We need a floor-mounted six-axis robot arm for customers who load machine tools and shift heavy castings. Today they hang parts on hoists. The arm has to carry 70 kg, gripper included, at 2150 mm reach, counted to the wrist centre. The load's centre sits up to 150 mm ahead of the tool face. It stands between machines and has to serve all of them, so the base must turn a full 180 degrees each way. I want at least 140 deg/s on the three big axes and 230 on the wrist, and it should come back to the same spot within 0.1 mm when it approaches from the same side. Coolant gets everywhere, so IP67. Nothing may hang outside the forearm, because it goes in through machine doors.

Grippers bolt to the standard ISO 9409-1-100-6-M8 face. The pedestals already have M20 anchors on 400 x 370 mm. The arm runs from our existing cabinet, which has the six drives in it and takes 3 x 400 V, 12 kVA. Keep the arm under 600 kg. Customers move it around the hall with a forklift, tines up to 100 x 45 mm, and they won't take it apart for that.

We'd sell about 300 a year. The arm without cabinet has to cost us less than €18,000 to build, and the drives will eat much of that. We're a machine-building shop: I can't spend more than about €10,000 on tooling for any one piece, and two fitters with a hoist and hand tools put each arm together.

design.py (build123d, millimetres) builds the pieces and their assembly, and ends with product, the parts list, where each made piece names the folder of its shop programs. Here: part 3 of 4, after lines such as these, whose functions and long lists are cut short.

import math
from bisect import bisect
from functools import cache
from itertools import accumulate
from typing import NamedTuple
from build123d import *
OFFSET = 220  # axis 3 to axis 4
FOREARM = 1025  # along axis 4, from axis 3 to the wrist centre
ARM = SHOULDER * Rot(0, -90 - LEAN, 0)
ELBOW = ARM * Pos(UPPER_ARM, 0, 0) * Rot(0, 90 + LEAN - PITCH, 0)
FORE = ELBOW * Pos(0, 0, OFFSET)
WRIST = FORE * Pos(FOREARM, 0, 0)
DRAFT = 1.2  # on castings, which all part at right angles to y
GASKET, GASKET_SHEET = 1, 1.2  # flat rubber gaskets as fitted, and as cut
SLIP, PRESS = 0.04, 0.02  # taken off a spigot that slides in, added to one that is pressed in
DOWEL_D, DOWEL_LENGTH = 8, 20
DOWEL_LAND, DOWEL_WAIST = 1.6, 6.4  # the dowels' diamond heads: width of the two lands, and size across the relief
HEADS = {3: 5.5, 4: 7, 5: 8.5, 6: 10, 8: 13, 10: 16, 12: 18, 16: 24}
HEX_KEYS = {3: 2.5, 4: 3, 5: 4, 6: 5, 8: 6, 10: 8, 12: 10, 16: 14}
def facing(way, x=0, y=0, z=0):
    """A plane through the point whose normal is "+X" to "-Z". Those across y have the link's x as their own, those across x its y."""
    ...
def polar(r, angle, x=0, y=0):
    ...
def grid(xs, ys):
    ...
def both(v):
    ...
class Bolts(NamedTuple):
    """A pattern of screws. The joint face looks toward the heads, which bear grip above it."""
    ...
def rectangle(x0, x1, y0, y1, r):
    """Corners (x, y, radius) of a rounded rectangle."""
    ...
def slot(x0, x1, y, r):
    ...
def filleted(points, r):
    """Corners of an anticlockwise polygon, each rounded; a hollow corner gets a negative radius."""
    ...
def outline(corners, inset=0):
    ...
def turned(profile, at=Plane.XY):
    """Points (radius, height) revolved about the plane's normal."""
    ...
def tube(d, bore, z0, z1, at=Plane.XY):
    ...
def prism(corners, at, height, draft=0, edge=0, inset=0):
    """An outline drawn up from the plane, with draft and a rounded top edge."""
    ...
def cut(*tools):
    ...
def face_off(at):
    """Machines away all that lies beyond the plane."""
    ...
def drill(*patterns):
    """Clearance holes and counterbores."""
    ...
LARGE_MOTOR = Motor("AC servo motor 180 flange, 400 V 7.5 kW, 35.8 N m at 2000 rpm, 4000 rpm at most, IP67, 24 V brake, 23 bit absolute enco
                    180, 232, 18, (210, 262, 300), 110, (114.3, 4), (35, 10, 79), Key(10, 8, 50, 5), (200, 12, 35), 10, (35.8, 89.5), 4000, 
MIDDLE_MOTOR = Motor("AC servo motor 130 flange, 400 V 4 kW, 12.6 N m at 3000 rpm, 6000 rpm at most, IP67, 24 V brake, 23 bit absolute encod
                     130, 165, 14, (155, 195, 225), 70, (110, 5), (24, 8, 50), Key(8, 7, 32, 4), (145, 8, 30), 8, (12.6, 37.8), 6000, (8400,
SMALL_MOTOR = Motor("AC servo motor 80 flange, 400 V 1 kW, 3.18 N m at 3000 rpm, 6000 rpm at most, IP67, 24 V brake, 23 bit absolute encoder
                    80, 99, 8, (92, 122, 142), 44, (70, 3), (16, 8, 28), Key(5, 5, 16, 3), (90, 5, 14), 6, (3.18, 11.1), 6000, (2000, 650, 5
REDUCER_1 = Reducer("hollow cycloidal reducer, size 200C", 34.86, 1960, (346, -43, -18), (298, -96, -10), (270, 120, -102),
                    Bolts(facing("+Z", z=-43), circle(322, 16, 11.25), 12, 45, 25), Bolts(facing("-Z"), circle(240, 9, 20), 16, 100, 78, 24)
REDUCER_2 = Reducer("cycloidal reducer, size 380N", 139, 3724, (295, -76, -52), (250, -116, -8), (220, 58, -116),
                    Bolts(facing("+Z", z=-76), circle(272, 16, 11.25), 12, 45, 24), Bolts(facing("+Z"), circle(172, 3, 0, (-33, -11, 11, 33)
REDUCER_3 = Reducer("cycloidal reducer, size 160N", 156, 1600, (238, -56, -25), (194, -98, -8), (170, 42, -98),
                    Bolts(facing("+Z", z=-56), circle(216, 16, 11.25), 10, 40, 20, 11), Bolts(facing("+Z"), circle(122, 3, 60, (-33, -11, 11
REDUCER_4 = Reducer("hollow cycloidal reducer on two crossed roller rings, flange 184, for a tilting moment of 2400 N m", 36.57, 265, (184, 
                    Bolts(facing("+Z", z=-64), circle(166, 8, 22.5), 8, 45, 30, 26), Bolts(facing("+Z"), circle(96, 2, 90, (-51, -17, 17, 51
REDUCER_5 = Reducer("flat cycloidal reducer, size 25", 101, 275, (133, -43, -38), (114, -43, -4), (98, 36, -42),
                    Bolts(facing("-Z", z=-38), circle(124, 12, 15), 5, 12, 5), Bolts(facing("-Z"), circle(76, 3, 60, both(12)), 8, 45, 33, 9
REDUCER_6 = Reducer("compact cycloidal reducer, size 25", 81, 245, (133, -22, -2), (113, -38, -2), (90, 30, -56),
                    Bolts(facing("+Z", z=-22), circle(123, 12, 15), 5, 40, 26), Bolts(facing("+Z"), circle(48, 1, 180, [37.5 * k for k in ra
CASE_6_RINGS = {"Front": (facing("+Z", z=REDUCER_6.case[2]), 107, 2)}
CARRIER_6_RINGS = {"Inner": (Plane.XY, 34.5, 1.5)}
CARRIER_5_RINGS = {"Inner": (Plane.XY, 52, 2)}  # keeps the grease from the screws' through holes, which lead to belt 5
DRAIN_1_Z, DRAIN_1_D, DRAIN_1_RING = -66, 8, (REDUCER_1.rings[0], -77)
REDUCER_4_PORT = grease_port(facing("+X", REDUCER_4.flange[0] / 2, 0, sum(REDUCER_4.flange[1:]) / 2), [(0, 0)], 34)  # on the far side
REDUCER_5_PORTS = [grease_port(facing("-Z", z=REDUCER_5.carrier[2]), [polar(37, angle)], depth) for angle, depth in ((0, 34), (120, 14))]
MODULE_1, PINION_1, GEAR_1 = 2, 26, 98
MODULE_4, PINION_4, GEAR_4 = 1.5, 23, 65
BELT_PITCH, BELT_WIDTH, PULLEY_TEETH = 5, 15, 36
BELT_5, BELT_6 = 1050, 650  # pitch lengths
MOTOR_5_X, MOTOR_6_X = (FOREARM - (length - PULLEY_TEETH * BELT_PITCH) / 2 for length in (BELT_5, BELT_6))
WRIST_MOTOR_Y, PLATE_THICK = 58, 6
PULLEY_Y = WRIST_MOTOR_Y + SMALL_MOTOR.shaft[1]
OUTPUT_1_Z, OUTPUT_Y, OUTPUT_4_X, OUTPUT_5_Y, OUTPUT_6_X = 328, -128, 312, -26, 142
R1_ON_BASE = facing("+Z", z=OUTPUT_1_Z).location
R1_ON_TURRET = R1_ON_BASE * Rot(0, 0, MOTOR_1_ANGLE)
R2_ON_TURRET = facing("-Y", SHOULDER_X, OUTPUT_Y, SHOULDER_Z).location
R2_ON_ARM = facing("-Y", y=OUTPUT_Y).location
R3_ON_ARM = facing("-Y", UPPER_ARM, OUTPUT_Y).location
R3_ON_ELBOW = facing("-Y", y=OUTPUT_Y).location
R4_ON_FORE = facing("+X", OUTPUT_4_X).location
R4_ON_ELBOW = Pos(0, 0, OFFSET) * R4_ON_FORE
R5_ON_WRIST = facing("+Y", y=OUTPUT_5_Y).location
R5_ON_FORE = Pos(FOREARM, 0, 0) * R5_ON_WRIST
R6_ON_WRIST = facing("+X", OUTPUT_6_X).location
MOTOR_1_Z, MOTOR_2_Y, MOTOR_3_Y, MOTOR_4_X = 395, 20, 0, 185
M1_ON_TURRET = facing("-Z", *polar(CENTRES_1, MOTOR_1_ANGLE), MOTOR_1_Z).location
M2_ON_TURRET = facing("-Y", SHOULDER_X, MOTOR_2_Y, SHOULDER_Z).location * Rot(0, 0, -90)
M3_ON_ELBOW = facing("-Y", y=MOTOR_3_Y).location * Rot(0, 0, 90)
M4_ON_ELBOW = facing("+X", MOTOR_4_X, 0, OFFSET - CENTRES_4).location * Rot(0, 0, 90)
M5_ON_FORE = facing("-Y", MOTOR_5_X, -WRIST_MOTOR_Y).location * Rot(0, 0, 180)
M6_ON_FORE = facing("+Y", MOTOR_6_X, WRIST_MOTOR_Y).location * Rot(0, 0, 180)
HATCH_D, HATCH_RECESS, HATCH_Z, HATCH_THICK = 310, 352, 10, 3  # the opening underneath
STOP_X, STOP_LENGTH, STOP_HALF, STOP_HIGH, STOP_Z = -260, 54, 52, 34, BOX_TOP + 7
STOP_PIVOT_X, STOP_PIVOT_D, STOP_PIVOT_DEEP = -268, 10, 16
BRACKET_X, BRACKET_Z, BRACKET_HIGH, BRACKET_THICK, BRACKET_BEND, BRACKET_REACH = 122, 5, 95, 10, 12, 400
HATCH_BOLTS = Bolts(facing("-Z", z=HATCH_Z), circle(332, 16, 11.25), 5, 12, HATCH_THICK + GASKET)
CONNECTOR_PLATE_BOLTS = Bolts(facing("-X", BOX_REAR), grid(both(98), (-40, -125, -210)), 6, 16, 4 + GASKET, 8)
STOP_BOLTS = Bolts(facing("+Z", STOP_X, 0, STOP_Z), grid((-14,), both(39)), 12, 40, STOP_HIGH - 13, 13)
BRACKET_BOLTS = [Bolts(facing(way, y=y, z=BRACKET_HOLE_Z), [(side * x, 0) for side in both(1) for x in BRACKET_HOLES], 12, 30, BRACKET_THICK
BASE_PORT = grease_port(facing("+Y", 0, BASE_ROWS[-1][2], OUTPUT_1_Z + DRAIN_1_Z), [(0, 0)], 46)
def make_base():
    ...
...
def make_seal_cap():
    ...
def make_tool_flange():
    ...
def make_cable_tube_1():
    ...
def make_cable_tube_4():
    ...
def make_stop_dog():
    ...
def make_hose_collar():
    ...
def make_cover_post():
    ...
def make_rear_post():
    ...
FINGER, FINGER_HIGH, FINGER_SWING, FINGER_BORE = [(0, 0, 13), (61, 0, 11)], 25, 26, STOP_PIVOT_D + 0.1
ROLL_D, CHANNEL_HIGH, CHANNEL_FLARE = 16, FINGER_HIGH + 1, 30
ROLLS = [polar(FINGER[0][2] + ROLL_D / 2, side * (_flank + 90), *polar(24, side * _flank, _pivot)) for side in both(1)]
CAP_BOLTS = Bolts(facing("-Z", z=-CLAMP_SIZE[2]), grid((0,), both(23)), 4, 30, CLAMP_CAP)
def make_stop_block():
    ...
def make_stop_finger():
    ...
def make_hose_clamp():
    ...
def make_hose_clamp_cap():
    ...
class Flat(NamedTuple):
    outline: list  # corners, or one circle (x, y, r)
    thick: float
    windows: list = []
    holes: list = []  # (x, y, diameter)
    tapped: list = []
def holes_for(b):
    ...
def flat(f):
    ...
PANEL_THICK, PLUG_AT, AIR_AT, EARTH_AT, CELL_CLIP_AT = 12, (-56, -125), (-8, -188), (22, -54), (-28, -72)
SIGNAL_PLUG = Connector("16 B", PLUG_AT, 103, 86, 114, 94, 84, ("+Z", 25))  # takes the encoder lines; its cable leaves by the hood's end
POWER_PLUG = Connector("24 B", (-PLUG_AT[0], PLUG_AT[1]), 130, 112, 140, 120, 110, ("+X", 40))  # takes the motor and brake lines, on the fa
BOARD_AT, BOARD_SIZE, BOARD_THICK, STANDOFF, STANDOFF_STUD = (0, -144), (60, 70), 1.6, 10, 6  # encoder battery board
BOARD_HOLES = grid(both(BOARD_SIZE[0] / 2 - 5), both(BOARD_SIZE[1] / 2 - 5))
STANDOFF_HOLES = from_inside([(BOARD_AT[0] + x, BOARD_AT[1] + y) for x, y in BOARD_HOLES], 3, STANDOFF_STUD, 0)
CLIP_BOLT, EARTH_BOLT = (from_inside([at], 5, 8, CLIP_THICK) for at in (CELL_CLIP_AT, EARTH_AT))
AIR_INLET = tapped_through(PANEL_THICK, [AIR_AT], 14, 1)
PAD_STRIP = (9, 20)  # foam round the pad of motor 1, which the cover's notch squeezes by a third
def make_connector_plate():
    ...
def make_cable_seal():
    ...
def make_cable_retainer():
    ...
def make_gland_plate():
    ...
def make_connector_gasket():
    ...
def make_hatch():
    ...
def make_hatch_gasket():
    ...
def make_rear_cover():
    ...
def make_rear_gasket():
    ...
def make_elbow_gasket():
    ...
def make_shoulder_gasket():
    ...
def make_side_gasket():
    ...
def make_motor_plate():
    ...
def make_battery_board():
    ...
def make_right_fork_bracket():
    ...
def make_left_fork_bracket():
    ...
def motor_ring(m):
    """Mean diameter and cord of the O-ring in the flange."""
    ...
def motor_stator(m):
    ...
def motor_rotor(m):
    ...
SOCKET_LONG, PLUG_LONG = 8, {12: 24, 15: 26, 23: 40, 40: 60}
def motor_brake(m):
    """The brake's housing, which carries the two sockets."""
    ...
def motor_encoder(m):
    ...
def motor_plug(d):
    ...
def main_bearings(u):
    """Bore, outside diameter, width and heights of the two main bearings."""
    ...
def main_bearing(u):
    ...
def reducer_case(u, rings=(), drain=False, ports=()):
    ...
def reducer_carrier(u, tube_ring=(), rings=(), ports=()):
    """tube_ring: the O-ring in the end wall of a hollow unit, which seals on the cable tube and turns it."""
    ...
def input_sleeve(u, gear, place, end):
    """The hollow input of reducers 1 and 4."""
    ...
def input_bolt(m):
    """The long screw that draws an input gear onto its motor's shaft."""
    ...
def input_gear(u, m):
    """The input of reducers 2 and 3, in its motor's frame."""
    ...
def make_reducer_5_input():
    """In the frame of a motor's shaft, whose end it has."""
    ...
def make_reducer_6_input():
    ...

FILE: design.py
def make_mitre_gear():
    """Its apex is the origin."""
    m, r = MITRE_MODULE, MITRE_MODULE * MITRE_TEETH / 2
    cone = lambda high, scale=1: ((r + high * 0.5**0.5) * scale, (r - high * 0.5**0.5) * scale)  # on the back cone, above the pitch circle
    with BuildPart() as gear:
        add(turned([(MITRE_BORE / 2, MITRE_FRONT), (cone(-1.25 * m, 0.7)[0] - 1.3, MITRE_FRONT), cone(m, 0.7), cone(m), cone(-2 * m), (15, cone(-2 * m)[1]), (15, MITRE_BACK), (MITRE_BORE / 2, MITRE_BACK)]))
        flank = [(-1.25 * m, 1.0), (-0.5 * m, 1.36), (0, 1.66), (0.5 * m, 2.12), (1.1 * m, 2.8)]  # height, half width of the gap
        gap = Solid.make_loft([Wire.make_polygon([(cone(h, s)[0], side * w * s, cone(h, s)[1]) for side, points in ((1, flank), (-1, flank[::-1])) for h, w in points]) for s in (0.6, 1.1)], True)
        cut(*(Rot(0, 0, (k + 0.5) * 360 / MITRE_TEETH) * gap for k in range(MITRE_TEETH)))
        hub_keyway(MITRE_BORE, MITRE_KEY, 0, MITRE_BACK)
    return gear.part


PULLEY_R = PULLEY_TEETH * BELT_PITCH / (2 * math.pi)
PULLEY_LAND, PULLEY_FACE = PULLEY_R - 0.57, (9, 26)  # HTD 5M: radius over the teeth; the teeth's place above the hub's end


def make_pulley():
    d, shoulder, end = SMALL_MOTOR.shaft
    with BuildPart() as pulley:
        with BuildSketch(Plane.XY.offset(PULLEY_FACE[0])):
            Circle(PULLEY_LAND)
            with PolarLocations(PULLEY_LAND - 0.55, PULLEY_TEETH):
                Circle(1.62, mode=Mode.SUBTRACT)
        extrude(amount=PULLEY_FACE[1] - PULLEY_FACE[0])
        add([tube(26, 0, 0, PULLEY_FACE[0]), tube(62, 0, PULLEY_FACE[0] - 1.5, PULLEY_FACE[0]), tube(62, 0, PULLEY_FACE[1], PULLEY_FACE[1] + 1.5)])
        cut(tube(d, 0, 0, 30), tube(28, 0, end - shoulder + 0.5, 30))
        hub_keyway(d, SMALL_MOTOR.key, 0, 30)
    return pulley.part

def belt(length):
    """Round two equal pulleys, one at the origin and one on +x."""
    run = (length - PULLEY_TEETH * BELT_PITCH) / 2

    def at(s, r):
        side, s = (1, s % length) if s % length < length / 2 else (-1, s % length - length / 2)
        x, y = (s, r) if s < run else polar(r, 90 - math.degrees((s - run) / PULLEY_R), run)
        return run / 2 + side * (x - run / 2), side * y

    land, edges = PULLEY_LAND + 0.03, []
    for s in range(0, length, BELT_PITCH):
        edges += [Edge.make_three_point_arc(at(s - 1.4, land), at(s, land - 2), at(s + 1.4, land)), Edge.make_three_point_arc(at(s + 1.4, land), at(s + 2.5, land + 0.03), at(s + 3.6, land))]
    with BuildPart() as loop:
        extrude(Face(outline(slot(0, run, 0, PULLEY_R + 1.2)).wire(), [Wire(edges)]), amount=BELT_WIDTH, dir=(0, 0, 1))
    return loop.part


def key(k):
    return prism(slot(*both((k.length - k.w) / 2), 0, k.w / 2), Plane.XY, k.h)


def bearing_ring(size, inner):
    d, outside, width = size
    split = d + 0.32 * (outside - d)
    return turned(stepped([(split, 0, width)], [(d, 0, width)], 0) if inner else stepped([(outside, 0, width)], [(split + 0.5, 0, width)], 0.3))


def shaft_seal(size):
    """Its open side, with the lip, looks up. Case and lip are tight in the bore and on the shaft."""
    r, h, w = (size[0] - GRIP) / 2, (size[1] - size[0] + 1.5 * GRIP) / 2, size[2]
    ring = [(0.93, 0), (1, 0.1), (1, 0.9), (0.93, 1), (0.76, 1), (0.72, 0.95), (0.72, 0.28)]
    lip = [(0.3, 0.28), (0.25, 0.42), (0.36, 0.8), (0.3, 0.95), (0.23, 0.95), (0, 0.72), (0.205, 0.28), (0.22, 0)]
    return turned([(r + a * h, b * w) for a, b in ring] + [(r + a * w, b * w) for a, b in lip])


def make_circlip():
    r, plier_holes = CIRCLIP_GROOVE.d / 2, grid(both(6.2), (-20,))
    with BuildPart() as ring:
        with BuildSketch():
            Circle(r)
            with Locations((0, -0.9)):
                Circle(r - 3.5, mode=Mode.SUBTRACT)
            with Locations(plier_holes):
                Circle(3.2)
                Circle(1.25, mode=Mode.SUBTRACT)
            Rectangle(7.3, 2 * r, align=(Align.CENTER, Align.MAX), mode=Mode.SUBTRACT)
        extrude(amount=CIRCLIP_THICK)
    return ring.part


def o_ring(mean, cord):
    return Solid.make_torus(mean / 2, cord / 2)


def hex_socket(across, z, depth):
    with BuildSketch(Plane.XY.offset(z)) as socket:
        RegularPolygon(across / 2, 6, major_radius=False)
    extrude(socket.sketch.moved(Pos()), amount=-depth, mode=Mode.SUBTRACT)


@cache
def cap_screw(d, length):
    r = HEADS[d] / 2
    with BuildPart() as screw:
        add(turned([(0, -length), (0.45 * d, -length), (d / 2, 0.05 * d - length), (d / 2, 0), (r, 0), (r, 0.9 * d), (r - 0.09 * d, d), (0, d)]))
        hex_socket(HEX_KEYS[d], d, 0.55 * d)
    return screw.part


def grub(d, length, across, deep=4):
    """A set screw or taper plug, from its top face down."""
    with BuildPart() as screw:
        add(turned([(0, -length), (d / 2 - 0.6, -length), (d / 2, 0.6 - length), (d / 2, 0), (0, 0)]))
        hex_socket(across, 0, deep)
    return screw.part


def dowel(d, length):
    return turned(stepped([(d, 0, length)], edge=0.1 * d))


def make_output_dowel():
    """Diamond pin. Its relief lies along x, toward the joint's axis: the pilot centres the link, and the two lands only clock it."""
    half = DOWEL_LENGTH / 2
    with BuildPart() as pin:
        add(turned(stepped([(DOWEL_D, -half, 0), (DOWEL_D - SLIP, 0, half)], edge=0.1 * DOWEL_D)))
        with BuildSketch():
            Circle(DOWEL_D)
            Polygon(*((side * x, side * y) for side in both(1) for x, y in ((DOWEL_LAND / 2, -DOWEL_D / 2), (DOWEL_WAIST / 2, 0), (DOWEL_LAND / 2, DOWEL_D / 2))), align=None, mode=Mode.SUBTRACT)
        extrude(amount=half, mode=Mode.SUBTRACT)
    return pin.part


def washer(size):
    return tube(size[1], size[0], 0, size[2])


def make_post_screw():
    """Button head, M6 x 16."""
    with BuildPart() as screw:
        add(turned([(0, -16), (3, -16), (3, 0), (5.25, 0), (5.25, 0.8), (4.3, 2.2), (2.6, 3.3), (0, 3.3)]))
        hex_socket(4, 3.3, 2.1)
    return screw.part


def make_hose_bush():
    return turned(stepped([(ENTRY_SEATS[1].d + BUSH_PRESS, -12, 0), (COLLAR_BORE, 0, COLLAR_HIGH)], [(HOSE_D - GRIP, -12, COLLAR_HIGH)]))


def make_conduit_bush():
    web = BARREL_FAR - TURRET_WEB_Y
    return turned(stepped([(WEB_HOLE_D + BUSH_PRESS, -web, 0), (WEB_HOLE_D + 5, 0, 2)], [(WHITE_HOSE_D - GRIP, -web, 2)]))


def make_pad_strip():
    left, right = MOTOR_1_PAD[0][0] - MOTOR_1_PAD[0][2], MOTOR_1_PAD[1][0] + MOTOR_1_PAD[1][2]
    lean = lambda y: (y - BARREL_FAR + 5) * math.tan(math.radians(DRAFT))
    pad = filleted([(left + lean(0), 0), (right - lean(0), 0), (right - lean(MOTOR_1_PAD_Y), MOTOR_1_PAD_Y), (left + lean(MOTOR_1_PAD_Y), MOTOR_1_PAD_Y)], 3)
    with BuildPart() as strip:
        add(prism(pad, facing("+Z", z=TURRET_FLOOR), PAD_STRIP[1], inset=-PAD_STRIP[0]))
        cut(prism(pad, facing("+Z", z=TURRET_FLOOR), PAD_STRIP[1]))
        face_off(facing("-Y", y=BARREL_FAR))
    return strip.part


def make_stop_roll():
    return turned(stepped([(ROLL_D, 0, FINGER_HIGH)], edge=0.6))


def make_buffer():
    return turned(stepped([(6, -10, 0), (BUFFER_D, 0, BUFFER_HIGH)], edge=0.6))


def hexagon(across, z0, z1):
    return Solid.extrude(Face(Wire.make_polygon([(*polar(across / 3**0.5, 60 * k), z0) for k in range(6)])), (0, 0, z1 - z0))


def make_air_fitting():
    with BuildPart() as fitting:
        add([tube(14, 0, -18, 0), hexagon(17, 0, 5), tube(13, 0, 5, 12)])
        cut(tube(6, 0, -18, 12))
    return fitting.part


def make_standoff():
    with BuildPart() as standoff:
        add([tube(3, 0, -STANDOFF_STUD, 0), hexagon(5.5, 0, STANDOFF)])
        cut(tube(3, 0, STANDOFF - 7, STANDOFF))
    return standoff.part


def make_retainer_post():
    with BuildPart() as standoff:
        add(hexagon(13, 0, HARNESS_POST_HIGH))
        cut(tube(6, 0, 0, 14), tube(6, 0, HARNESS_POST_HIGH - 14, HARNESS_POST_HIGH))
    return standoff.part


# The connectors, standing on the plate
PLUG_WIDE, PLUG_HOUSING, PLUG_END, PLUG_BACK, PLUG_ENTRY_Z = 43, 32, 112, -16, 86
MODULE_PITCH = 14.7


def plug_flange(c):
    return rectangle(*both(PLUG_WIDE / 2), *both(c.flange / 2), 4)


def plug_insert(c):
    return rectangle(*both(17), *both(c.insert / 2), 3)


def lever_pins(c):
    """Where a lever turns on the housing and where it catches the hood: along the connector, above the plate."""
    return (c.body / 2 - 17, 16), (c.body / 2 - 21, 45)


def make_connector_seal(c):
    return flat(Flat(plug_flange(c), GASKET_SHEET, [plug_insert(c)], holes_for(c.bolts)))


def make_connector_housing(c):
    w, h, (pin_y, pin_z) = PLUG_WIDE / 2, c.body / 2, lever_pins(c)[0]
    with BuildPart() as housing:
        add([prism(plug_flange(c), Plane.XY, c.bolts.grip), prism(rectangle(-w, w, -h, h, 5), Plane.XY, PLUG_HOUSING)])
        face_off(facing("-Z", z=GASKET))
        cut(prism(plug_insert(c), Plane.XY, PLUG_HOUSING))
        add([tube(7, 0, side * (w - 1), side * (w + 4), facing("+X", 0, y, pin_z)) for side in both(1) for y in both(pin_y)])  # pins of the levers
        drill(c.bolts._replace(face=Plane.XY))
    return housing.part


def make_connector_insert(c):
    return prism(plug_insert(c), Plane.XY, PLUG_HOUSING - PLUG_BACK)


def make_connector_hood(c):
    w, h, (pin_y, pin_z), (wall, entry_d) = PLUG_WIDE / 2, c.body / 2, lever_pins(c)[1], c.entry
    panel = filleted([(12 - h, 74), (h - 12, 74), (h - 17, 107), (17 - h, 107)], 3)  # sunk into each broad side
    with BuildPart() as hood:
        for z, wide, high in ((PLUG_HOUSING, w, h), (68, w, h - 2), (72, w - 2, h - 4), (PLUG_END, w - 3, h - 11)):
            with BuildSketch(Plane.XY.offset(z)):
                RectangleRounded(2 * wide, 2 * high, 5)
        loft(ruled=True)
        fillet(hood.faces().sort_by(Axis.Z)[-1].edges(), 3)
        cut(prism(rectangle(*both(15), *both(h - 17), 3), facing("+Z", z=PLUG_HOUSING), 76))
        cut(tube(entry_d, 0, 0, PLUG_END, facing(wall, z=PLUG_ENTRY_Z)))
        cut(*(Rot(0, 0, turn) * prism(panel, facing("+X", w - 3.8), 3) for turn in (0, 180)))
        add([tube(7, 0, side * (w - 2), side * (w + 4), facing("+X", 0, y, pin_z)) for side in both(1) for y in both(pin_y)])
    return hood.part


def make_connector_lever(c):
    w, (pivot, catch) = PLUG_WIDE / 2, lever_pins(c)
    cheek = [(*pivot, 7), (pivot[0] + 16, 22, 5), (pivot[0] + 30, 38, 5), (*catch, 7)]
    with BuildPart() as lever:
        add([prism(cheek, facing("+X", x), 2) for x in (w + 0.5, -w - 2.5)])
        add(tube(8, 0, -w - 1, w + 1, facing("+X", 0, *cheek[2][:2])))
        cut(*(tube(7, 0, -30, 30, facing("+X", 0, *pin)) for pin in (pivot, catch)))
    return lever.part


CELL_D, CELL_LONG = 26, 50


def make_battery():
    return turned(stepped([(CELL_D, *both(CELL_LONG / 2))], edge=1))


def clip_eye(d):
    """The middle of what a P-clip holds, from its screw."""
    return facing("+Y", d / 2 + 9, 0, d / 2 + CLIP_THICK)


def p_clip(d, screw):
    """Its screw has drawn it shut."""
    with BuildPart() as clip:
        add([tube(d + 2 * CLIP_THICK, 0, *both(7.5), clip_eye(d)), Solid.make_box(clip_eye(d).origin.X + 7, 15, CLIP_THICK, Plane((-7, -7.5, 0)))])
        cut(tube(d, 0, *both(8), clip_eye(d)), tube(screw + 0.3, 0, 0, 2))
    return clip.part


def make_earth_terminal():
    with BuildPart() as terminal:
        add([prism([(0, 0, 5), (0, 12, 2.5)], Plane.XY, CLIP_THICK), tube(6, 0, 10, 20, facing("+Y", z=3.2))])
        cut(tube(5.3, 0, 0, 2))
    return terminal.part


# ---------------------------------------------------------------- where everything stands
def meshing(motor, wheel, teeth):
    """The rotor's place, turned so that a gap of its pinion faces the centre gear."""
    x, y, _ = (motor.inverse() * wheel).position
    return motor * Rot(0, 0, math.degrees(math.atan2(y, x)) + 180 / teeth)


AXES = range(1, 7)
LINKS = ["frame", "turret", "arm", "elbow", "forearm", "wrist", "flange"]
MOTORS = dict(zip(AXES, (MIDDLE_MOTOR, LARGE_MOTOR, MIDDLE_MOTOR, SMALL_MOTOR, SMALL_MOTOR, SMALL_MOTOR)))
REDUCERS = dict(zip(AXES, (REDUCER_1, REDUCER_2, REDUCER_3, REDUCER_4, REDUCER_5, REDUCER_6)))
MOTOR_SIZES = {"Large": [2], "Middle": [1, 3], "Small": [4, 5, 6]}
MOTOR_LINKS = dict(zip(AXES, ("turret", "turret", "elbow", "elbow", "forearm", "forearm")))
CASE_LINKS = dict(zip(AXES, ("frame", "turret", "elbow", "elbow", "forearm", "wrist")))
CARRIER_LINKS = dict(zip(AXES, ("turret", "arm", "arm", "forearm", "wrist", "flange")))
IN_GREASE = (1, 2, 3, 4)  # motors whose shafts stand in a grease room

CASES = dict(zip(AXES, (R1_ON_BASE, R2_ON_TURRET, ELBOW * R3_ON_ELBOW, ELBOW * R4_ON_ELBOW, FORE * R5_ON_FORE, WRIST * R6_ON_WRIST)))
CARRIERS = dict(zip(AXES, (R1_ON_TURRET, ARM * R2_ON_ARM, ARM * R3_ON_ARM, FORE * R4_ON_FORE, WRIST * R5_ON_WRIST, WRIST * R6_ON_WRIST)))
STATORS = dict(zip(AXES, (M1_ON_TURRET, M2_ON_TURRET, ELBOW * M3_ON_ELBOW, ELBOW * M4_ON_ELBOW, FORE * M5_ON_FORE, FORE * M6_ON_FORE)))
INPUT_1, INPUT_4, INPUT_5 = CARRIERS[1], CASES[4] * Rot(0, 0, -90), FORE * Pos(FOREARM - MOTOR_5_X, 0, 0) * M5_ON_FORE
ROTORS = STATORS | {1: meshing(STATORS[1], INPUT_1, PINION_1), 4: meshing(STATORS[4], INPUT_4, PINION_4)}
ACROSS_WRIST, ALONG_WRIST, ALONG_FORE = WRIST * facing("+Y").location, WRIST * facing("+X").location, FORE * facing("+X").location
DRIVE_SHAFT_AT = ALONG_WRIST * Rot(0, 0, 180 / MITRE_TEETH)
SMALL_SHAFTS = [ROTORS[4], ROTORS[5], ROTORS[6], INPUT_5, ACROSS_WRIST * PULLEY_ON_CROSS_SHAFT]  # all end as the small motor's does
MITRES = [ACROSS_WRIST, DRIVE_SHAFT_AT]
PANEL_AT = CONNECTOR_PLATE_BOLTS.face.offset(GASKET).location
CONNECTOR_AT, POWER_CONNECTOR_AT = (PANEL_AT * c.bolts.face.location for c in (SIGNAL_PLUG, POWER_PLUG))
BOARD_PLACE = PANEL_AT * facing("-Z", *BOARD_AT, -STANDOFF).location
CLIP_PLACE, EARTH_PLACE = (PANEL_AT * b.places()[0] for b in (CLIP_BOLT, EARTH_BOLT))
CELL_PLACE, HOSE_CLIP_PLACE = CLIP_PLACE * clip_eye(CELL_D).location, HOSE_CLIP_BOLT.face.location
UNDER_HATCH = Pos(*HARNESS_POST) * HATCH_BOLTS.face.offset(HATCH_BOLTS.grip).location
HARNESS_CLIP_PLACE = Pos(*HARNESS_POST, HATCH_Z - GASKET + HARNESS_POST_HIGH) * Rot(0, 0, -120)
FORE_CLIP_PLACE = FORE * FORE_CLIP_BOLT.face.location * Rot(0, 0, -90)
CLAMP_PLACES = [ARM * facing("-Y", x, -CLAMP_TOP).location for x in ARM_PADS]
PLUGS = [(n, d, STATORS[n] * socket) for n in AXES for d, socket in zip(MOTORS[n].plugs, MOTORS[n].sockets)]
AIR_PLACES = [PANEL_AT * AIR_INLET.places()[0], FORE * AIR_PORT.places()[0]]
GREASE_PLACES = [frame * place for frame, ports in ((Pos(), TURRET_PORTS), (ELBOW, ELBOW_PORTS), (WRIST, WRIST_PORTS), (CARRIERS[5], REDUCER_5_PORTS), (ALONG_WRIST, [FLANGE_PORT]), (Pos(), [BASE_PORT]),
                                                    (ARM, [ARM_PORTS]), (CASES[4], [REDUCER_4_PORT])) for b in ports for place in b.places()]
SIDES, HALF_TURNS = [FORE, FORE * FLIP], [Pos(), Rot(0, 0, 180)]
BELT_Y = PULLEY_Y + PULLEY_FACE[0] + 1
FORK_BEARING_AT = FORE * facing("+Y", FOREARM, CHEEK_TRAY_Y - FORK_BEARING[2]).location
STUD_LENGTH, STUD_OUT = 25, 13


def single(place, d, length, grip):
    return Bolts(Plane(place), [(0, 0)], d, length, grip)


# Socket screws: the body that each set belongs to, and its patterns. All go in with threadlocker, which is not listed as a join
SCREWS = {
    "Hatch screw": ("frame", HATCH_BOLTS),
    "Retainer screw": ("frame", single(HARNESS_CLIP_PLACE, 6, 12, CLIP_THICK)),
    "Connector plate screw": ("frame", CONNECTOR_PLATE_BOLTS),
    "Connector screw": ("frame", SIGNAL_PLUG.bolts.on(PANEL_AT)),
    "Power connector screw": ("frame", POWER_PLUG.bolts.on(PANEL_AT)),
    "Board screw": ("frame", Bolts(Plane(BOARD_PLACE), BOARD_HOLES, 3, 6, BOARD_THICK)),
    "Clip screw": ("frame", CLIP_BOLT.on(PANEL_AT)),
    "Earth screw": ("frame", EARTH_BOLT.on(PANEL_AT)),
    "Stop block screw": ("frame", STOP_BOLTS),
    "Near bracket screw": ("frame", BRACKET_BOLTS[0]),
    "Far bracket screw": ("frame", BRACKET_BOLTS[1]),
    "Hose clip screw": ("turret", HOSE_CLIP_BOLT),
    "Gland screw": ("turret", GLAND_BOLTS.on(Pos(0, 0, GLAND_Z))),
    "Shoulder cover screw": ("turret", HOOD_BOLTS),
    "Hose clamp screw": ("arm", ARM_PAD_BOLTS.on(ARM)),
    "Lower cap screw": ("arm", CAP_BOLTS.on(CLAMP_PLACES[0])),
    "Upper cap screw": ("arm", CAP_BOLTS.on(CLAMP_PLACES[1])),
    "Elbow cover screw": ("elbow", ELBOW_COVER_BOLTS.on(ELBOW)),
    "Rear cover screw": ("elbow", BACK_BOLTS.on(ELBOW)),
    "Collar screw": ("elbow", COLLAR_BOLTS.on(ELBOW)),
    "Near cover screw": ("forearm", COVER_BOLTS.on(SIDES[0])),
    "Far cover screw": ("forearm", COVER_BOLTS.on(SIDES[1])),
    "Near head screw": ("forearm", HEAD_BOLTS.on(SIDES[0])),
    "Far head screw": ("forearm", HEAD_BOLTS.on(SIDES[1])),
    "Near plate screw": ("forearm", PLATE_BOLTS[0].on(FORE)),
    "Far plate screw": ("forearm", PLATE_BOLTS[1].on(FORE)),
    "Forearm clip screw": ("forearm", FORE_CLIP_BOLT.on(FORE)),
    "Trunnion screw": ("wrist", TRUNNION_BOLTS.on(WRIST)),
    "Centre gear 1 screw": ("input 1", GEAR_ONE.bolts.on(INPUT_1 * GEAR_1_ON_INPUT)),
    "Centre gear 4 screw": ("input 4", GEAR_FOUR.bolts.on(INPUT_4 * GEAR_4_ON_INPUT)),
    "Rotor 1 screw": ("rotor 1", PINION_BOLT.on(ROTORS[1])),
    "Input 5 screw": ("input 5", PULLEY_BOLT.on(INPUT_5)),
    "Cross shaft pulley screw": ("cross shaft", PULLEY_BOLT.on(SMALL_SHAFTS[-1])),
    "Cross shaft gear screw": ("cross shaft", MITRE_BOLT.on(MITRES[0])),
    "Drive shaft gear screw": ("drive shaft", MITRE_BOLT.on(MITRES[1])),
    "Input 6 screw": ("drive shaft", INPUT_6_BOLT.on(DRIVE_SHAFT_AT)),
    **{f"Rotor {n} screw": (f"rotor {n}", input_bolt(MOTORS[n]).on(ROTORS[n])) for n in (2, 3)},
    **{f"Rotor {n} screw": (f"rotor {n}", PULLEY_BOLT.on(ROTORS[n])) for n in (4, 5, 6)},
    **{f"Motor {n} screw": (MOTOR_LINKS[n], MOTORS[n].bolts.on(STATORS[n])) for n in AXES},
    **{f"Case {n} screw": (CASE_LINKS[n], REDUCERS[n].case_bolts.on(CASES[n])) for n in AXES},
    **{f"Output {n} screw": (CARRIER_LINKS[n], REDUCERS[n].out_bolts.on(CARRIERS[n])) for n in AXES},
}
PAINTED_OVER = ("Output 2 screw", "Output 3 screw", "Case 2 screw", "Case 3 screw", "Case 4 screw", "Near cover screw", "Far cover screw", "Near head screw", "Far head screw", "Collar screw", "Elbow cover screw", "Rear cover screw", "Shoulder cover screw")


def screws(name):
    b = SCREWS[name][1]
    return [place * cap_screw(b.d, b.length) for place in b.places(b.grip)]


def at_each(places, piece):
    return [place * piece for place in places]


def motor_parts(size, make, places=STATORS):
    return at_each([places[n] for n in MOTOR_SIZES[size]], make(MOTORS[MOTOR_SIZES[size][0]]))


def motor_keys(size):
    return [ROTORS[n] * MOTORS[n].key_place for n in MOTOR_SIZES[size]]


def main_bearing_pair(n):
    return at_each([CASES[n] * Pos(0, 0, z) for z in main_bearings(REDUCERS[n])[3]], main_bearing(REDUCERS[n]))


def in_face(link, place, mean, cord):
    return link, place * Pos(0, 0, -0.4 * cord), mean, cord


def on_round(link, place, d, cord, z, side=-1):
    """In a groove of a shaft; with side 1, of a bore."""
    return link, place * Pos(0, 0, z), d + side * 0.8 * cord, cord


# O-rings: body, place, mean diameter, cord
RINGS = {
    **{f"Case {n}": on_round(CASE_LINKS[n], CASES[n], REDUCERS[n].case[0], *REDUCERS[n].rings[:2]) for n in AXES},
    **{f"Output {n}": in_face(CARRIER_LINKS[n], CARRIERS[n], *REDUCERS[n].rings[::-2]) for n in AXES},
    **{f"Motor {n}": in_face(MOTOR_LINKS[n], STATORS[n], *motor_ring(MOTORS[n])) for n in IN_GREASE},
    **{f"Tube {n}": on_round(CARRIER_LINKS[n], CARRIERS[n], *size, 1) for n, size in TUBE_RINGS.items()},
    **{f"{name} 6": in_face(link, CASES[6] * face.location, *size) for link, rings in (("wrist", CASE_6_RINGS), ("flange", CARRIER_6_RINGS)) for name, (face, *size) in rings.items()},
    **{f"{name} 5": in_face("wrist", CARRIERS[5] * face.location, *size) for name, (face, *size) in CARRIER_5_RINGS.items()},
    "Trunnion": in_face("wrist", WRIST * TRUNNION_BOLTS.face.location, *TRUNNION_RING),
    "Spigot": on_round("wrist", ACROSS_WRIST, *SPIGOT_RING),
    "Drain": on_round("frame", CASES[1], REDUCER_1.case[0], *DRAIN_1_RING),
}


def ring(name):
    _, place, *size = RINGS[name]
    return place * o_ring(*size)


def motor_plugs(d):
    return at_each([place for _, size, place in PLUGS if size == d], motor_plug(d))


def under_head(b, place):
    return place * b.places(b.grip - WASHERS[b.d][2])[0]


# ---------------------------------------------------------------- the harness
AHEAD, BACKWARD, FAR, NEAR, UP, DOWN = (1, 0, 0), (-1, 0, 0), (0, 1, 0), (0, -1, 0), (0, 0, 1), (0, 0, -1)


def on(link, frame, *points):
    """Points (x, y, z), or (x, y, z, direction), given in a frame."""
    spot = lambda v: (frame * Pos(*v)).position
    return [(link, spot(p[:3]), *(spot(way) - frame.position for way in p[3:])) for p in points]


def run(*points):
    """Points (body, place, direction) of a cable; a direction that is left out follows the circle through the neighbours."""
    steps = [b[1] - a[1] for a, b in zip(points, points[1:])]
    return [(*p[:2], (p[2] if len(p) > 2 else steps[k] / steps[k].length ** 2 + steps[k - 1] / steps[k - 1].length ** 2).normalized()) for k, p in enumerate(points)]


def beside(path, u, v, across=UP):
    """A strand of the bundle that follows the path, u and v off its middle."""
    across, strand = Vector(across), []
    for link, at, way in path:
        across = (across - way * across.dot(way)).normalized()
        strand.append((link, at + across * u + way.cross(across) * v, way))
    return strand


# The hoses' open ends are potted round their lines. The black one crosses axes 2 and 3 near their middles and lies free between its clamps
BLACK_HOSE = run(*on("turret", Pos(), (50, -66, 399, (0.52, -0.82, -0.25))), *on("turret", HOSE_CLIP_PLACE, (*clip_eye(HOSE_D).origin, NEAR)), *on("turret", Pos(), (126, -178, 394), (172, -227, 446), (191, -240, 525)),
                 *on("arm", Pos(), (198, -237, 680)),
                 *on("arm", ARM, (160, -227, -14), *((x + side, -HOSE_HEIGHT, 0, AHEAD) for x in ARM_PADS for side in both(14)), (770, -230, 0), (850, -238, -10)),
                 *on("elbow", ELBOW, (32, -241, 13), (76, -236, 46), (136, -215, 57), (182, -200, 80), (191, -190, 123), (176, -174, 183), (160, -142, 217), *((ENTRY[0], y, ENTRY[1], FAR) for y in (-112, -84))))
GREY_HOSE = run(*on("turret", Pos(), (-14, -6, 408, (-0.35, -0.1, 0.93)), (-27, 0, 436), *((WHITE_HOSE[0], y, WHITE_HOSE[1], FAR) for y in (TURRET_WEB_Y - 6, BARREL_FAR + 2))))
# From the gland to the clip on the hatch the bundle hangs free, down the tube and in a loop round the base: 770 mm share the 180 degrees of axis 1, 235 a metre
SLACK_LOOP = run(*on("turret", Pos(), (0, 0, GLAND_Z - 70, DOWN)), *on("frame", Pos(), (0, 0, 220, DOWN), (-4, 40, 136), (50, 104, 100), (124, 56, 84), (126, -52, 74), (36, -116, 68)),
                 *on("frame", HARNESS_CLIP_PLACE * clip_eye(BUNDLE_D).location, *((0, 0, z, DOWN) for z in (8, -8))))
# In that clip the lines keep the gland's order, the thick ones in the middle and the thin ones round the eye
IN_HARNESS_CLIP = {"power 1": polar(6, 120), "power 2": polar(8, 240), "power 3": polar(6, 0),
                   **{name: polar((BUNDLE_D - LINES[name][0]) / 2, angle) for name, angle in (("encoder 3", 17), ("power 5", 44), ("power 6", 75), ("encoder 4", 102), ("encoder 1", 142),
                                                                                             ("power 4", 169), ("encoder 2", 196), ("encoder 5", 283), ("air", 312), ("encoder 6", 341))}}

# From the elbow's bush to the clip in the forearm the thin lines of axis 4 lie free, in a loop round motor 4 and straight through the tube, and share its twist
THROUGH_AXIS_4 = run(BLACK_HOSE[-1], *on("elbow", ELBOW, (109, -25, 255), (94, -24, 264), (53, -32, 271), (37, -33, 268), (-7, -11, 239), (-7, 32, 214), (13, 52, 202), (80, 57, 192), (MOTOR_4_X, 0, OFFSET, AHEAD)),
                     *on("forearm", FORE, (ROOT_WALL_X, 0, 0, AHEAD)), *on("forearm", FORE_CLIP_PLACE * clip_eye(FORE_CLIP_D).location, *((0, 0, z, UP) for z in both(8))))
IN_FORE_CLIP = {name: polar((FORE_CLIP_D - LINES[name][0]) / 2, angle) for name, angle in (("power 5", 0), ("encoder 5", 64), ("power 6", 128), ("encoder 6", 192), ("air", 267))}  # side by side round the clip's eye
STRANDS = {"power 1": (0, 7.1), "power 2": (0, -5.6), "encoder 1": (8.6, 3.2), "encoder 2": (-8.6, 3.2), "power 3": (0, 0),
           **{name: polar(10, 45 * k) for k, name in enumerate(("power 5", "encoder 5", "power 6", "encoder 6", "air", "encoder 3", "power 4", "encoder 4"))}}
_pins = lambda c, x, y: (c.at[0] + x, c.at[1] + y, PANEL_THICK + PLUG_BACK)
# Each power line ends behind its motor's module (across, modules from the middle), from where its cores fan out to their contacts
POWER_PINS = {2: (0, 2), 1: (8, 0.5), 4: (-8, 0.5), 3: (8, -0.5), 5: (-8, -0.5), 6: (0, -1.5)}
PINS = {**{f"power {n}": _pins(POWER_PLUG, x, k * MODULE_PITCH) for n, (x, k) in POWER_PINS.items()},
        **{f"encoder {n}": _pins(SIGNAL_PLUG, *at) for n, at in zip(AXES, grid(both(8), (-16, 0, 16)))}, "air": (*AIR_AT, PANEL_THICK - 18)}


def line(name):
    """From its connector on the base round the slack loop, through the gland and a hose to a motor's plug."""
    kind, n = (name.split() + ["7"])[:2]
    n, side = int(n), -1 if kind == "power" else 1
    x, y = polar(*LINES[name][1:])
    start = on("frame", PANEL_AT, (*PINS[name], DOWN))
    u, v = IN_HARNESS_CLIP[name]
    strand = beside(SLACK_LOOP, BUNDLE_PACKED * x, -BUNDLE_PACKED * y, AHEAD)[:-2] + beside(SLACK_LOOP, u, -v, AHEAD)[-2:]
    loop = [(link, at, -way) for link, at, way in strand[::-1]]
    gland = on("turret", Pos(), (x, y, GLAND_Z, UP), (x, y, TURRET_FLOOR, UP))
    hose = beside(GREY_HOSE if n < 3 else BLACK_HOSE, *STRANDS[name])
    if name in IN_FORE_CLIP:
        hose += beside(BLACK_HOSE + THROUGH_AXIS_4[1:], *IN_FORE_CLIP[name])[len(BLACK_HOSE):]
    tail = {
        1: on("turret", Pos(), (-58, 130, 447 - 6 * side), (-56, 205, 449 - 6 * side), (-12, 250, 470), (52, 236, 542), (66 - 8 * side, 242, 653), (70 - 7 * side, 176, 680)),
        2: on("turret", Pos(), (-58, 130, 424 - 6 * side), (-52, 215, 424 - 6 * side), (44, 274, 449 + 6 * side), (112, 198, 420 + 6 * side), (119, 106, 408 + 6 * side), (157 + 10 * side, 55, 452), (195 + 14 * side, 107, 505)),
        3: on("elbow", ELBOW, (126, -14 + 6 * side, 235), (45, 23, 239), (-11 * side, 22, 183), (-5 * side, 24, 99), (-5 * side, 55, 77), (-35 * side, 132, 73), (-76 * side, 157, 21), (-51 * side, 244, -45), (-33 * side, 282, 0)),
        4: [],
        5: on("forearm", FORE, (524, -27 + 4 * side, 5 - 5 * side)),
        6: on("forearm", FORE, (570, -17 - 5 * side, 51, AHEAD), (630, 2 - 5 * side, 51), (700, 28, 14 + 10 * side)),
        7: on("forearm", FORE, (570, -34, 51, AHEAD), (810, -8, 51, AHEAD), (CROTCH_X - 18, 0, 0, AHEAD)),
    }[n]
    plug = on(MOTOR_LINKS[n], STATORS[n] * MOTORS[n].sockets[side > 0], *((0, 0, PLUG_LONG[MOTORS[n].plugs[side > 0]] + z, DOWN) for z in (4, 0))) if n in AXES else []
    return run(*start, *loop, *gland, *hose, *tail, *plug)


BOARD_IN, BOARD_OUT = (-8, -24), (-8, 24)  # headers on the battery board
_header = lambda at, way: on("frame", BOARD_PLACE, (*at, BOARD_THICK + 7, way))
SHORT_LEADS = [
    (4.5, "#8a9a20 plastic", run(*on("frame", EARTH_PLACE, (0, 20, 3.2, FAR)), *on("frame", PANEL_AT, (32, -106, -27), (37, -158, -38), (*_pins(POWER_PLUG, 0, -50), UP)))),
    (3, "red plastic", run(*on("frame", CELL_PLACE, (0, 0, CELL_LONG / 2, UP)), *on("frame", PANEL_AT, (20, -146, -31), (4, -138, -54)), *_header(BOARD_IN, DOWN))),
    (3, "red plastic", run(*_header(BOARD_OUT, UP), *on("frame", PANEL_AT, (-32, -163, -44), (*_pins(SIGNAL_PLUG, 0, -32), UP)))),
]
CABLES = [(HOSE_D, "black rubber", BLACK_HOSE), (WHITE_HOSE_D, "#e4e4e4 plastic", GREY_HOSE), *((d, "#dcdcdc plastic", line(name)) for name, (d, *_) in LINES.items()), *SHORT_LEADS]


if __name__ == "__main__":
    assembly = Compound(children=[
        make_base(),  # Base-1
        HATCH_BOLTS.face.location * make_hatch_gasket(),  # Hatch gasket-1
        HATCH_BOLTS.face.offset(GASKET).location * make_hatch(),  # Hatch-1
        Pos(*HARNESS_POST, HATCH_Z - GASKET) * make_retainer_post(),  # Retainer post-1
        UNDER_HATCH * washer(BONDED_SEALS[6]),  # Post screw seal-1
        UNDER_HATCH * Pos(0, 0, BONDED_SEALS[6][2]) * make_post_screw(),  # Post screw-1
        HARNESS_CLIP_PLACE * p_clip(BUNDLE_D, 6),  # Harness clip-1
        CONNECTOR_PLATE_BOLTS.face.location * make_connector_gasket(),  # Connector gasket-1
        PANEL_AT * make_connector_plate(),  # Connector plate-1
        CONNECTOR_AT * make_connector_seal(SIGNAL_PLUG),  # Connector seal-1
        CONNECTOR_AT * make_connector_housing(SIGNAL_PLUG),  # Connector housing-1
        CONNECTOR_AT * Pos(0, 0, PLUG_BACK) * make_connector_insert(SIGNAL_PLUG),  # Connector insert-1
        CONNECTOR_AT * make_connector_hood(SIGNAL_PLUG),  # Connector hood-1
        *at_each([CONNECTOR_AT * turn for turn in HALF_TURNS], make_connector_lever(SIGNAL_PLUG)),  # Connector lever
        POWER_CONNECTOR_AT * make_connector_seal(POWER_PLUG),  # Power connector seal-1
        POWER_CONNECTOR_AT * make_connector_housing(POWER_PLUG),  # Power connector housing-1
        POWER_CONNECTOR_AT * Pos(0, 0, PLUG_BACK) * make_connector_insert(POWER_PLUG),  # Power connector insert-1
        POWER_CONNECTOR_AT * make_connector_hood(POWER_PLUG),  # Power connector hood-1
        *at_each([POWER_CONNECTOR_AT * turn for turn in HALF_TURNS], make_connector_lever(POWER_PLUG)),  # Power connector lever
        *at_each(STANDOFF_HOLES.on(PANEL_AT).places(), make_standoff()),  # Board standoff
        BOARD_PLACE * make_battery_board(),  # Battery board-1
        CLIP_PLACE * p_clip(CELL_D, CLIP_BOLT.d),  # Battery clip-1
        CELL_PLACE * make_battery(),  # Battery-1
        EARTH_PLACE * make_earth_terminal(),  # Earth terminal-1
        *at_each(AIR_PLACES, make_air_fitting()),  # Air fitting
        Pos(STOP_X, 0, STOP_Z) * make_stop_block(),  # Stop block-1
        *at_each([Pos(STOP_X + x, y, STOP_Z + CHANNEL_HIGH - FINGER_HIGH) for x, y in ROLLS], make_stop_roll()),  # Stop roll
        Pos(STOP_PIVOT_X, 0, STOP_Z - STOP_PIVOT_DEEP) * dowel(STOP_PIVOT_D, STOP_PIVOT_DEEP + STOP_HIGH),  # Stop pivot-1
        Pos(STOP_PIVOT_X, 0, STOP_Z) * make_stop_finger(),  # Stop finger-1
        *at_each([turn * Pos(0, 0, BRACKET_Z) for turn in HALF_TURNS], make_right_fork_bracket()),  # Right fork bracket
        *at_each([turn * Pos(0, 0, BRACKET_Z) for turn in HALF_TURNS], make_left_fork_bracket()),  # Left fork bracket

        make_turret(),  # Turret-1
        make_cable_tube_1(),  # Cable tube 1-1
        Pos(0, 0, GLAND_Z) * make_gland_plate(),  # Gland plate-1
        Pos(0, 0, GLAND_Z + GLAND_PLATE + (GLAND_RUBBER - GLAND_SHEET) / 2) * make_cable_seal(),  # Cable seal-1
        Pos(0, 0, TURRET_FLOOR - GLAND_PLATE) * make_cable_retainer(),  # Cable retainer-1
        HOSE_CLIP_PLACE * p_clip(HOSE_D, HOSE_CLIP_BOLT.d),  # Hose clip-1
        facing("+Y", WHITE_HOSE[0], BARREL_FAR, WHITE_HOSE[1]).location * make_conduit_bush(),  # Conduit bush-1
        DOG_BOLT.face.location * make_stop_dog(),  # Stop dog-1
        *at_each([place * Pos(0, 0, STUD_OUT) for place in STUD_PLACES], grub(8, STUD_LENGTH, 4)),  # Post stud
        *at_each([place * Rot(0, 0, 30 * (k % 2)) for k, place in enumerate(POST_STUDS.places())], make_cover_post()),  # Cover post
        REAR_STUD.face.location * make_rear_post(),  # Rear post-1
        facing("-Y", y=BARREL_FAR + FOAM_SHEET).location * make_shoulder_gasket(),  # Shoulder gasket-1
        make_pad_strip(),  # Pad strip-1
        *at_each([spot.mouth.offset(-spot.depth).location for spot in HOOD_SPOTS], washer(BONDED_SEALS[8])),  # Cover screw seal
        make_shoulder_cover(),  # Shoulder cover-1

        ARM * make_upper_arm(),  # Upper arm-1
        *at_each(CLAMP_PLACES, make_hose_clamp()),  # Hose clamp
        *at_each(CLAMP_PLACES, make_hose_clamp_cap()),  # Hose clamp cap
        *at_each([ARM * b.face.location for b in BUFFER_STUDS], make_buffer()),  # Buffer

        ELBOW * make_elbow_housing(),  # Elbow housing-1
        ELBOW * ELBOW_COVER_BOLTS.face.location * make_elbow_gasket(),  # Elbow gasket-1
        ELBOW * CAN_ON_ELBOW * make_elbow_cover(),  # Elbow cover-1
        ELBOW * ELBOW_BACK.location * make_rear_gasket(),  # Rear gasket-1
        ELBOW * ELBOW_BACK.offset(GASKET).location * make_rear_cover(),  # Rear cover-1
        ELBOW * COLLAR_BOLTS.face.location * make_hose_collar(),  # Hose collar-1
        ELBOW * COLLAR_BOLTS.face.location * make_hose_bush(),  # Hose bush-1
        ALONG_FORE * Pos(0, 0, GEAR_ROOM_4_X - ELBOW_FRONT_SEATS[2].depth) * shaft_seal(SEAL_4),  # Tube seal-1

        FORE * make_forearm(),  # Forearm-1
        ALONG_FORE * make_cable_tube_4(),  # Cable tube 4-1
        *at_each(REDUCER_4.out_bolts.on(CARRIERS[4]).places(ROOT_WALL_X - OUTPUT_4_X), washer(ROOT_WASHER)),  # Root washer
        *at_each(DRIVER_PORTS.on(FORE).places(), grub(DRIVER_PORTS.d, 10, 10, 5)),  # Driver plug
        FORE_CLIP_PLACE * p_clip(FORE_CLIP_D, FORE_CLIP_BOLT.d),  # Forearm clip-1
        *at_each([STATORS[5], STATORS[6]], make_motor_plate()),  # Motor plate
        *at_each([FORE * place for b in PLATE_BOLTS for place in b.places(PLATE_THICK)], washer(PLATE_WASHER)),  # Plate washer
        FORE * facing("-Y", MOTOR_5_X, -BELT_Y).location * belt(BELT_5),  # Belt 5-1
        FORE * facing("+Y", MOTOR_6_X, BELT_Y).location * belt(BELT_6),  # Belt 6-1
        *at_each([side * COVER_BOLTS.face.location for side in SIDES], make_side_gasket()),  # Side gasket
        *at_each(SIDES, make_side_cover()),  # Side cover
        FORK_BEARING_AT * bearing_ring(FORK_BEARING, False),  # Fork bearing outer ring-1
        FORK_BEARING_AT * bearing_ring(FORK_BEARING, True),  # Fork bearing inner ring-1
        FORK_BEARING_AT * Pos(0, 0, -FORK_SHIM[2]) * washer(FORK_SHIM),  # Fork shim-1
        FORK_BEARING_AT * Pos(0, 0, -FORK_SEAL[2] - 1) * shaft_seal(FORK_SEAL),  # Fork seal-1

        WRIST * make_wrist_body(),  # Wrist body-1
        ACROSS_WRIST * make_trunnion(),  # Trunnion-1
        ACROSS_WRIST * make_cross_shaft(),  # Cross shaft-1
        *at_each([ACROSS_WRIST * Pos(0, 0, y) for y in SHAFT_BEARINGS_Y], bearing_ring(SHAFT_BEARING, False)),  # Cross shaft bearing outer ring
        *at_each([ACROSS_WRIST * Pos(0, 0, y) for y in SHAFT_BEARINGS_Y], bearing_ring(SHAFT_BEARING, True)),  # Cross shaft bearing inner ring
        ACROSS_WRIST * Pos(0, 0, PULLEY_Y - 2) * tube(22, SHAFT_BEARING[0] + 0.1, 0, 2),  # Shim ring-1
        ACROSS_WRIST * turned(stepped([(CROSS_SEAL[0], CROSS_SEAL_Y - 1, SHAFT_BEARINGS_Y[1], 0.8)], [(SHAFT_BEARING[0] + 0.1, CROSS_SEAL_Y - 1, SHAFT_BEARINGS_Y[1])], 0)),  # Bearing spacer-1
        WRIST * facing("-Y", y=CROSS_SEAL_Y + CROSS_SEAL[2]).location * shaft_seal(CROSS_SEAL),  # Cross shaft seal-1
        DRIVE_SHAFT_AT * make_drive_shaft(),  # Drive shaft-1
        *at_each([ALONG_WRIST * Pos(0, 0, x) for x in DRIVE_BEARINGS_X], bearing_ring(DRIVE_BEARING, False)),  # Drive shaft bearing outer ring
        *at_each([ALONG_WRIST * Pos(0, 0, x) for x in DRIVE_BEARINGS_X], bearing_ring(DRIVE_BEARING, True)),  # Drive shaft bearing inner ring
        ALONG_WRIST * Pos(0, 0, DRIVE_BEARINGS_X[1] - DRIVE_GAP) * washer(DRIVE_SPACERS["Inner"]),  # Inner spacer-1
        ALONG_WRIST * Pos(0, 0, DRIVE_BEARINGS_X[1] - DRIVE_GAP) * washer(DRIVE_SPACERS["Outer"]),  # Outer spacer-1
        WRIST * CIRCLIP_GROOVE.mouth.offset(-CIRCLIP_SLOT).location * make_circlip(),  # Circlip-1
        *at_each(MITRES, make_mitre_gear()),  # Mitre gear
        *at_each([place * Pos(0, 0, MITRE_BACK) for place in MITRES], washer(MITRE_SHIM)),  # Mitre shim
        *at_each([place * MITRE_KEY_AT for place in MITRES], key(MITRE_KEY)),  # Mitre key
        *at_each([under_head(MITRE_BOLT, place) for place in MITRES], washer(WASHERS[5])),  # Mitre washer
        DRIVE_SHAFT_AT * INPUT_6_KEY_AT * key(INPUT_6_KEY),  # Input 6 key-1
        under_head(INPUT_6_BOLT, DRIVE_SHAFT_AT) * washer(INPUT_6_WASHER),  # Input 6 washer-1
        ALONG_WRIST * make_seal_cap(),  # Seal cap-1
        WRIST * facing("-X", FLANGE_SEAL_X + FLANGE_SEAL[2]).location * shaft_seal(FLANGE_SEAL),  # Flange seal-1
        ALONG_WRIST * make_tool_flange(),  # Tool flange-1

        *motor_parts("Large", motor_stator),  # Large motor stator
        *motor_parts("Large", motor_rotor, ROTORS),  # Large motor rotor
        *motor_parts("Large", motor_brake),  # Large motor brake
        *motor_parts("Large", motor_encoder),  # Large motor encoder
        *motor_parts("Middle", motor_stator),  # Middle motor stator
        *motor_parts("Middle", motor_rotor, ROTORS),  # Middle motor rotor
        *motor_parts("Middle", motor_brake),  # Middle motor brake
        *motor_parts("Middle", motor_encoder),  # Middle motor encoder
        *motor_parts("Small", motor_stator),  # Small motor stator
        *motor_parts("Small", motor_rotor, ROTORS),  # Small motor rotor
        *motor_parts("Small", motor_brake),  # Small motor brake
        *motor_parts("Small", motor_encoder),  # Small motor encoder
        *motor_plugs(12),  # M12 plug
        *motor_plugs(15),  # M15 plug
        *motor_plugs(23),  # M23 plug
        *motor_plugs(40),  # M40 plug
        *at_each(motor_keys("Large"), key(LARGE_MOTOR.key)),  # Large key
        *at_each(motor_keys("Middle"), key(MIDDLE_MOTOR.key)),  # Middle key
        *at_each([shaft * SMALL_MOTOR.key_place for shaft in SMALL_SHAFTS], key(SMALL_MOTOR.key)),  # Small key
        ROTORS[1] * Pos(0, 0, MIDDLE_MOTOR.shaft[1]) * make_pinion_1(),  # Pinion 1-1
        ROTORS[4] * Pos(0, 0, SMALL_MOTOR.shaft[1]) * make_pinion_4(),  # Pinion 4-1
        INPUT_1 * GEAR_1_ON_INPUT * make_centre_gear_1(),  # Centre gear 1-1
        INPUT_4 * GEAR_4_ON_INPUT * make_centre_gear_4(),  # Centre gear 4-1
        *at_each([shaft * Pos(0, 0, SMALL_MOTOR.shaft[1]) for shaft in SMALL_SHAFTS[1:]], make_pulley()),  # Pulley
        under_head(PINION_BOLT, ROTORS[1]) * washer(WASHERS[8]),  # Pinion washer-1
        *at_each([under_head(PULLEY_BOLT, shaft) for shaft in SMALL_SHAFTS], washer(WASHERS[6])),  # Shaft end washer

        CASES[1] * reducer_case(REDUCER_1, drain=True),  # Reducer 1 case-1
        CARRIERS[1] * reducer_carrier(REDUCER_1, TUBE_RINGS[1]),  # Reducer 1 carrier-1
        INPUT_1 * input_sleeve(REDUCER_1, GEAR_ONE, GEAR_1_ON_INPUT, REDUCER_1.case[1] + 0.5),  # Reducer 1 input-1
        *main_bearing_pair(1),  # Reducer 1 main bearing
        CASES[2] * reducer_case(REDUCER_2),  # Reducer 2 case-1
        CARRIERS[2] * reducer_carrier(REDUCER_2),  # Reducer 2 carrier-1
        ROTORS[2] * input_gear(REDUCER_2, LARGE_MOTOR),  # Reducer 2 input-1
        *main_bearing_pair(2),  # Reducer 2 main bearing
        CASES[3] * reducer_case(REDUCER_3),  # Reducer 3 case-1
        CARRIERS[3] * reducer_carrier(REDUCER_3),  # Reducer 3 carrier-1
        ROTORS[3] * input_gear(REDUCER_3, MIDDLE_MOTOR),  # Reducer 3 input-1
        *main_bearing_pair(3),  # Reducer 3 main bearing
        CASES[4] * reducer_case(REDUCER_4, ports=[REDUCER_4_PORT]),  # Reducer 4 case-1
        CARRIERS[4] * reducer_carrier(REDUCER_4, TUBE_RINGS[4]),  # Reducer 4 carrier-1
        INPUT_4 * input_sleeve(REDUCER_4, GEAR_FOUR, GEAR_4_ON_INPUT, -5.5),  # Reducer 4 input-1
        *main_bearing_pair(4),  # Reducer 4 main bearing
        CASES[5] * reducer_case(REDUCER_5),  # Reducer 5 case-1

        CARRIERS[5] * reducer_carrier(REDUCER_5, rings=CARRIER_5_RINGS.values(), ports=REDUCER_5_PORTS),  # Reducer 5 carrier-1
        INPUT_5 * make_reducer_5_input(),  # Reducer 5 input-1
        *main_bearing_pair(5),  # Reducer 5 main bearing
        CASES[6] * reducer_case(REDUCER_6, CASE_6_RINGS.values()),  # Reducer 6 case-1
        CARRIERS[6] * reducer_carrier(REDUCER_6, rings=CARRIER_6_RINGS.values()),  # Reducer 6 carrier-1
        DRIVE_SHAFT_AT * make_reducer_6_input(),  # Reducer 6 input-1
        *main_bearing_pair(6),  # Reducer 6 main bearing
        *at_each([CARRIERS[n] * REDUCERS[n].dowel_place for n in AXES], make_output_dowel()),  # Output dowel
        *at_each(GREASE_PLACES, grub(10, 8, 5)),  # Grease plug
        ring("Case 1"),  # Case 1 O-ring-1
        ring("Case 2"),  # Case 2 O-ring-1
        ring("Case 3"),  # Case 3 O-ring-1
        ring("Case 4"),  # Case 4 O-ring-1
        ring("Case 5"),  # Case 5 O-ring-1
        ring("Case 6"),  # Case 6 O-ring-1
        ring("Output 1"),  # Output 1 O-ring-1
        ring("Output 2"),  # Output 2 O-ring-1
        ring("Output 3"),  # Output 3 O-ring-1
        ring("Output 4"),  # Output 4 O-ring-1
        ring("Output 5"),  # Output 5 O-ring-1
        ring("Output 6"),  # Output 6 O-ring-1
        ring("Motor 1"),  # Motor 1 O-ring-1
        ring("Motor 2"),  # Motor 2 O-ring-1
        ring("Motor 3"),  # Motor 3 O-ring-1
        ring("Motor 4"),  # Motor 4 O-ring-1
        ring("Tube 1"),  # Tube 1 O-ring-1
        ring("Tube 4"),  # Tube 4 O-ring-1
        ring("Drain"),  # Drain O-ring-1
        ring("Inner 5"),  # Inner 5 O-ring-1
        ring("Front 6"),  # Front 6 O-ring-1
        ring("Inner 6"),  # Inner 6 O-ring-1
        ring("Trunnion"),  # Trunnion O-ring-1
        ring("Spigot"),  # Spigot O-ring-1

        *screws("Hatch screw"),  # Hatch screw
        *screws("Retainer screw"),  # Retainer screw
        *screws("Connector plate screw"),  # Connector plate screw
        *screws("Connector screw"),  # Connector screw
        *screws("Power connector screw"),  # Power connector screw
        *screws("Board screw"),  # Board screw
        *screws("Clip screw"),  # Clip screw
        *screws("Earth screw"),  # Earth screw
        *screws("Stop block screw"),  # Stop block screw
        *screws("Near bracket screw"),  # Near bracket screw
        *screws("Far bracket screw"),  # Far bracket screw
        *screws("Hose clip screw"),  # Hose clip screw
        *screws("Gland screw"),  # Gland screw
        *screws("Shoulder cover screw"),  # Shoulder cover screw
        *screws("Hose clamp screw"),  # Hose clamp screw
        *screws("Lower cap screw"),  # Lower cap screw
        *screws("Upper cap screw"),  # Upper cap screw
        *screws("Elbow cover screw"),  # Elbow cover screw
        *screws("Rear cover screw"),  # Rear cover screw
        *screws("Collar screw"),  # Collar screw
        *screws("Near cover screw"),  # Near cover screw
        *screws("Far cover screw"),  # Far cover screw
        *screws("Near head screw"),  # Near head screw
        *screws("Far head screw"),  # Far head screw
        *screws("Near plate screw"),  # Near plate screw
        *screws("Far plate screw"),  # Far plate screw
        *screws("Forearm clip screw"),  # Forearm clip screw
        *screws("Trunnion screw"),  # Trunnion screw
        *screws("Centre gear 1 screw"),  # Centre gear 1 screw
        *screws("Centre gear 4 screw"),  # Centre gear 4 screw
        *screws("Rotor 1 screw"),  # Rotor 1 screw
        *screws("Input 5 screw"),  # Input 5 screw
        *screws("Cross shaft pulley screw"),  # Cross shaft pulley screw
        *screws("Cross shaft gear screw"),  # Cross shaft gear screw
        *screws("Drive shaft gear screw"),  # Drive shaft gear screw
        *screws("Input 6 screw"),  # Input 6 screw
        *screws("Rotor 2 screw"),  # Rotor 2 screw
        *screws("Rotor 3 screw"),  # Rotor 3 screw
        *screws("Rotor 4 screw"),  # Rotor 4 screw
        *screws("Rotor 5 screw"),  # Rotor 5 screw
        *screws("Rotor 6 screw"),  # Rotor 6 screw
        *screws("Motor 1 screw"),  # Motor 1 screw
        *screws("Motor 2 screw"),  # Motor 2 screw
        *screws("Motor 3 screw"),  # Motor 3 screw
        *screws("Motor 4 screw"),  # Motor 4 screw
        *screws("Motor 5 screw"),  # Motor 5 screw
        *screws("Motor 6 screw"),  # Motor 6 screw
        *screws("Case 1 screw"),  # Case 1 screw
        *screws("Case 2 screw"),  # Case 2 screw
        *screws("Case 3 screw"),  # Case 3 screw
        *screws("Case 4 screw"),  # Case 4 screw
        *screws("Case 5 screw"),  # Case 5 screw
        *screws("Case 6 screw"),  # Case 6 screw
        *screws("Output 1 screw"),  # Output 1 screw
        *screws("Output 2 screw"),  # Output 2 screw
        *screws("Output 3 screw"),  # Output 3 screw
        *screws("Output 4 screw"),  # Output 4 screw
        *screws("Output 5 screw"),  # Output 5 screw
        *screws("Output 6 screw"),  # Output 6 screw
    ])

    # ------------------------------------------------------------ the product
    WHITE, GREY, PALE = "white paint", "#6d7480 paint", "#dcdcdc plastic"
